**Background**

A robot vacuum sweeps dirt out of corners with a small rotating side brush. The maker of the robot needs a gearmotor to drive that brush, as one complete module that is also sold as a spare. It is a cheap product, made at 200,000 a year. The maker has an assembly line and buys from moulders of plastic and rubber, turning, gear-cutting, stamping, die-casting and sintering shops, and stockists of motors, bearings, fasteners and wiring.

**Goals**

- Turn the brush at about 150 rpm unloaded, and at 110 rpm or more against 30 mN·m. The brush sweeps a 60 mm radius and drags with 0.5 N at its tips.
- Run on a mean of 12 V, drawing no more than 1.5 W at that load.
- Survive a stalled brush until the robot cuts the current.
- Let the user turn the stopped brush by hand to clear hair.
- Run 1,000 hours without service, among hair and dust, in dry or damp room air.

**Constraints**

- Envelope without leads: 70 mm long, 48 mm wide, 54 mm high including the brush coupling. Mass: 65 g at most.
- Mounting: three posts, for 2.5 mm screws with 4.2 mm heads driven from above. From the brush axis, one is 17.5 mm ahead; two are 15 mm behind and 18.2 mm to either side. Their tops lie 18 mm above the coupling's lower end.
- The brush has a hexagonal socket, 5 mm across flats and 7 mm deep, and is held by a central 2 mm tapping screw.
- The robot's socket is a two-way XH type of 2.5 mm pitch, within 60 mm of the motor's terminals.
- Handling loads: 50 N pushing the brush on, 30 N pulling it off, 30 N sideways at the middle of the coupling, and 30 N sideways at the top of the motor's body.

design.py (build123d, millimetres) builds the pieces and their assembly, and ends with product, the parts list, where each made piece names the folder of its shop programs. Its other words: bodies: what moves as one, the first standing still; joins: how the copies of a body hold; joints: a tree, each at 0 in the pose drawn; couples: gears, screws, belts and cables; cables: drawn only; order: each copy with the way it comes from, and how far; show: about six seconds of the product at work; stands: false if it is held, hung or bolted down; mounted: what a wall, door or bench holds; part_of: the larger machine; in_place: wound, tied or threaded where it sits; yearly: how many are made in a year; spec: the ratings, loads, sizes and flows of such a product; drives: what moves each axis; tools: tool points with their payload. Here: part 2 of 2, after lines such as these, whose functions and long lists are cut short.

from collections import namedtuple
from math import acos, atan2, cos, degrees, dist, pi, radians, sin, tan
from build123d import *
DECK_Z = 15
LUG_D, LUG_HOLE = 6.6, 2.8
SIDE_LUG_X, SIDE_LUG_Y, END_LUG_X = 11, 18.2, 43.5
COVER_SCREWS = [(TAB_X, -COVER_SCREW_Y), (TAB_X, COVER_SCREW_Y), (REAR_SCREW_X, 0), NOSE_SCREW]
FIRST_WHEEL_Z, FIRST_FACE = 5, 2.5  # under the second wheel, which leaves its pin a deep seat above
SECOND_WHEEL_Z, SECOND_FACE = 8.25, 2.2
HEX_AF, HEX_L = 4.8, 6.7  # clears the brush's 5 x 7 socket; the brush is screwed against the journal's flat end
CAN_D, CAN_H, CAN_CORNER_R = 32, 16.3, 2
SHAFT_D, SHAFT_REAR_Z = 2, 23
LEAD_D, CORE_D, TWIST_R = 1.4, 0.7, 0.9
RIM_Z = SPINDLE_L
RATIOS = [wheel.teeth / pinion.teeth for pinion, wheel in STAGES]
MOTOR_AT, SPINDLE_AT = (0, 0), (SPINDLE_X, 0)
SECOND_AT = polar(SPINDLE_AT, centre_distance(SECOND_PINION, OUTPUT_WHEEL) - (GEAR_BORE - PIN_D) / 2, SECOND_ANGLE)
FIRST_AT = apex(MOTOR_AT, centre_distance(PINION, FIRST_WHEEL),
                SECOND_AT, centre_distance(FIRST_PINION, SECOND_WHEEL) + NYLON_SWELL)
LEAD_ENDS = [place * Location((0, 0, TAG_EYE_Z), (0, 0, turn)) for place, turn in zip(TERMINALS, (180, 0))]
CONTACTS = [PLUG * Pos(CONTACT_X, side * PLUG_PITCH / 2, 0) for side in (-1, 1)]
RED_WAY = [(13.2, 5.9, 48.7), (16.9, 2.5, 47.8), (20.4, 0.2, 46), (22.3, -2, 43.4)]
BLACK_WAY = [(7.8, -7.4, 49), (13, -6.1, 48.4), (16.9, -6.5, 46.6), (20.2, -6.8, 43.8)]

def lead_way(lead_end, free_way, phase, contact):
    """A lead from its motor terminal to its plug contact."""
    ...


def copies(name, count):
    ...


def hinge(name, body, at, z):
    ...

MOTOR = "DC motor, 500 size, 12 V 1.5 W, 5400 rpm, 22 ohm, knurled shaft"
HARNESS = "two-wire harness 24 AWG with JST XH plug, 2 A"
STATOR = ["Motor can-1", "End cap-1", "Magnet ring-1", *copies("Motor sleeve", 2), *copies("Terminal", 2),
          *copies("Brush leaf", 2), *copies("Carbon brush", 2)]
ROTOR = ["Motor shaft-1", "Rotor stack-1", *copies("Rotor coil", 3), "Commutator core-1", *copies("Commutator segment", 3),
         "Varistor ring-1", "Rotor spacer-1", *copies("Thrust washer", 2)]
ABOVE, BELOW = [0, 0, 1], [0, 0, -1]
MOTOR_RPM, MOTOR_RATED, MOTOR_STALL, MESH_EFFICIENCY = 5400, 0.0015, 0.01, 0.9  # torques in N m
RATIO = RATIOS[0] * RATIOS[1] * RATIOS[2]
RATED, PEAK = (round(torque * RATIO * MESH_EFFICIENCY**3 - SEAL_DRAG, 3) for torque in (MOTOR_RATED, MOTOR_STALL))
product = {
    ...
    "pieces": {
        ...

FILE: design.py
        "Rotor spacer": {"bought": MOTOR, "material": "brass C360", "finish": "brass", "grams": 0.13},
        "Thrust washer": {"bought": MOTOR, "material": "PA6", "finish": "white plastic", "grams": 0.01},
        "Lead end": {"bought": HARNESS, "material": "copper", "finish": "chrome", "grams": 0.04},
        "Plug shell": {"bought": HARNESS, "material": "PA6", "finish": "#b4262a plastic", "grams": 0.1},
        "Plug contact": {"bought": HARNESS, "material": "phosphor bronze", "finish": "zinc steel", "grams": 0.04},
    },
    # Teeth, pins, bushes and the seal's lip take 0.3 g of grease, which is not drawn
    "bodies": {
        "frame": ["Housing-1"],
        "rotor": [*ROTOR, "Pinion-1"],
        "first gear": ["First gear-1"],
        "second gear": ["Second gear-1"],
        "spindle": ["Output gear-1", "Small bush-1"],
    },
    "joins": [
        ["Pinion-1", "Motor shaft-1", "press"],
        ["Main bush-1", "Cover-1", "press"],
        ["Dust seal-1", "Cover-1", "press"],
        ["Small bush-1", "Output gear-1", "press"],
        *[[name, "Housing-1", "press"] for name in copies("Gear pin", 3)],
        *[[end, tag, "solder"] for end, tag in zip(copies("Lead end", 2), copies("Terminal", 2))],
    ],
    "joints": [
        hinge("brush", "spindle", SPINDLE_AT, 0),
        hinge("second stage", "second gear", SECOND_AT, SECOND_WHEEL_Z),
        hinge("first stage", "first gear", FIRST_AT, FIRST_WHEEL_Z),
        hinge("motor", "rotor", MOTOR_AT, DECK_Z),
    ],
    "couples": [
        {"follows": "second stage", "drive": "brush", "ratio": -RATIOS[2], "between": ["Second gear-1", "Output gear-1"]},
        {"follows": "first stage", "drive": "second stage", "ratio": -RATIOS[1], "between": ["First gear-1", "Second gear-1"]},
        {"follows": "motor", "drive": "first stage", "ratio": -RATIOS[0], "between": ["Pinion-1", "First gear-1"]},
    ],
    # Speed is that without load, 149 rpm; at the rated torque the brush turns 127 rpm.
    "drives": [{"joint": "brush", "by": ["Motor can-1", "Motor shaft-1"], "rated": RATED, "peak": PEAK,
                "speed": round(6 * MOTOR_RPM / RATIO), "brake": False}],
    "tools": [{"on": "Output gear-1", "at": [*SPINDLE_AT, 0], "payload_kg": 0.005}],
    # One rail: the host's 14.4 V pack, pulsed to a mean of 12 V by the side brush driver on its main board; 0.1 A running,
    # 0.55 A stalled. The red lead (+) and the black lead (-) carry it from the plug to the motor's terminals.
    # The host limits the current and cuts the drive; the module has no brake, encoder, sensor or board.
    "cables": [
        {"d": LEAD_D, "finish": "#c8323a plastic", "through": lead_way(LEAD_ENDS[0], RED_WAY, 0, CONTACTS[0])},
        {"d": LEAD_D, "finish": "black plastic", "through": lead_way(LEAD_ENDS[1], BLACK_WAY, 180, CONTACTS[1])},
    ],
    "order": [
        {"put": ["Housing-1"]},
        {"put": copies("Gear pin", 3), "from": BELOW, "travel": 17},
        {"group": "motor", "steps": [{"put": STATOR + ROTOR}, {"put": ["Pinion-1"], "from": BELOW, "travel": 8}]},
        {"put": ["@motor"], "from": ABOVE, "travel": 12},
        {"put": copies("Motor screw", 2), "from": BELOW, "travel": 20},
        {"put": ["Second gear-1"], "from": BELOW, "travel": 15},
        {"put": ["First gear-1"], "from": BELOW, "travel": 15},
        {"group": "spindle", "steps": [{"put": ["Output gear-1"]}, {"put": ["Small bush-1"], "from": ABOVE, "travel": 6}]},
        {"put": ["@spindle"], "from": BELOW, "travel": 15},
        {"group": "cover", "steps": [{"put": ["Cover-1"]}, {"put": ["Dust seal-1"], "from": ABOVE, "travel": 12},
                                     {"put": ["Main bush-1"], "from": ABOVE, "travel": 10}]},
        {"put": ["@cover"], "from": BELOW, "travel": 20},
        {"put": copies("Cover screw", len(COVER_SCREWS)), "from": BELOW, "travel": 20},
        # Each bare end is threaded through its tag and then soldered; the bead is drawn as part of the end
        {"put": copies("Lead end", 2), "in_place": "threaded"},
        {"put": ["Plug shell-1", *copies("Plug contact", 2)], "from": [1, 0, 0], "travel": 10},
    ],
    "show": [{"move": {"brush": 180}, "seconds": 2}, {"move": {"brush": 1800}, "seconds": 4, "steady": True}],
    "spec": {
        "grams": 59,
        "volts": 12,
        "watts": 1.5,
        "size": [None, 2 * SIDE_LUG_Y + LUG_D, RIM_Z + DECK_Z + SHAFT_REAR_Z],
        # A stalled brush, a brush pushed on and pulled off by hand, and a knock on the spindle and on the motor
        "loads": [{"joint": "brush", "newton_metres": PEAK},
                  {"on": "Output gear-1", "newtons": 50, "way": ABOVE, "at": [*SPINDLE_AT, 0]},
                  {"on": "Output gear-1", "newtons": 30, "way": BELOW, "at": [*SPINDLE_AT, 0]},
                  {"on": "Output gear-1", "newtons": 30, "way": [0, 1, 0], "at": [*SPINDLE_AT, HEX_L / 2]},
                  {"on": "Motor can-1", "newtons": 30, "way": [0, 1, 0], "at": [*MOTOR_AT, RIM_Z + DECK_Z + CAN_H]}],
    },
}
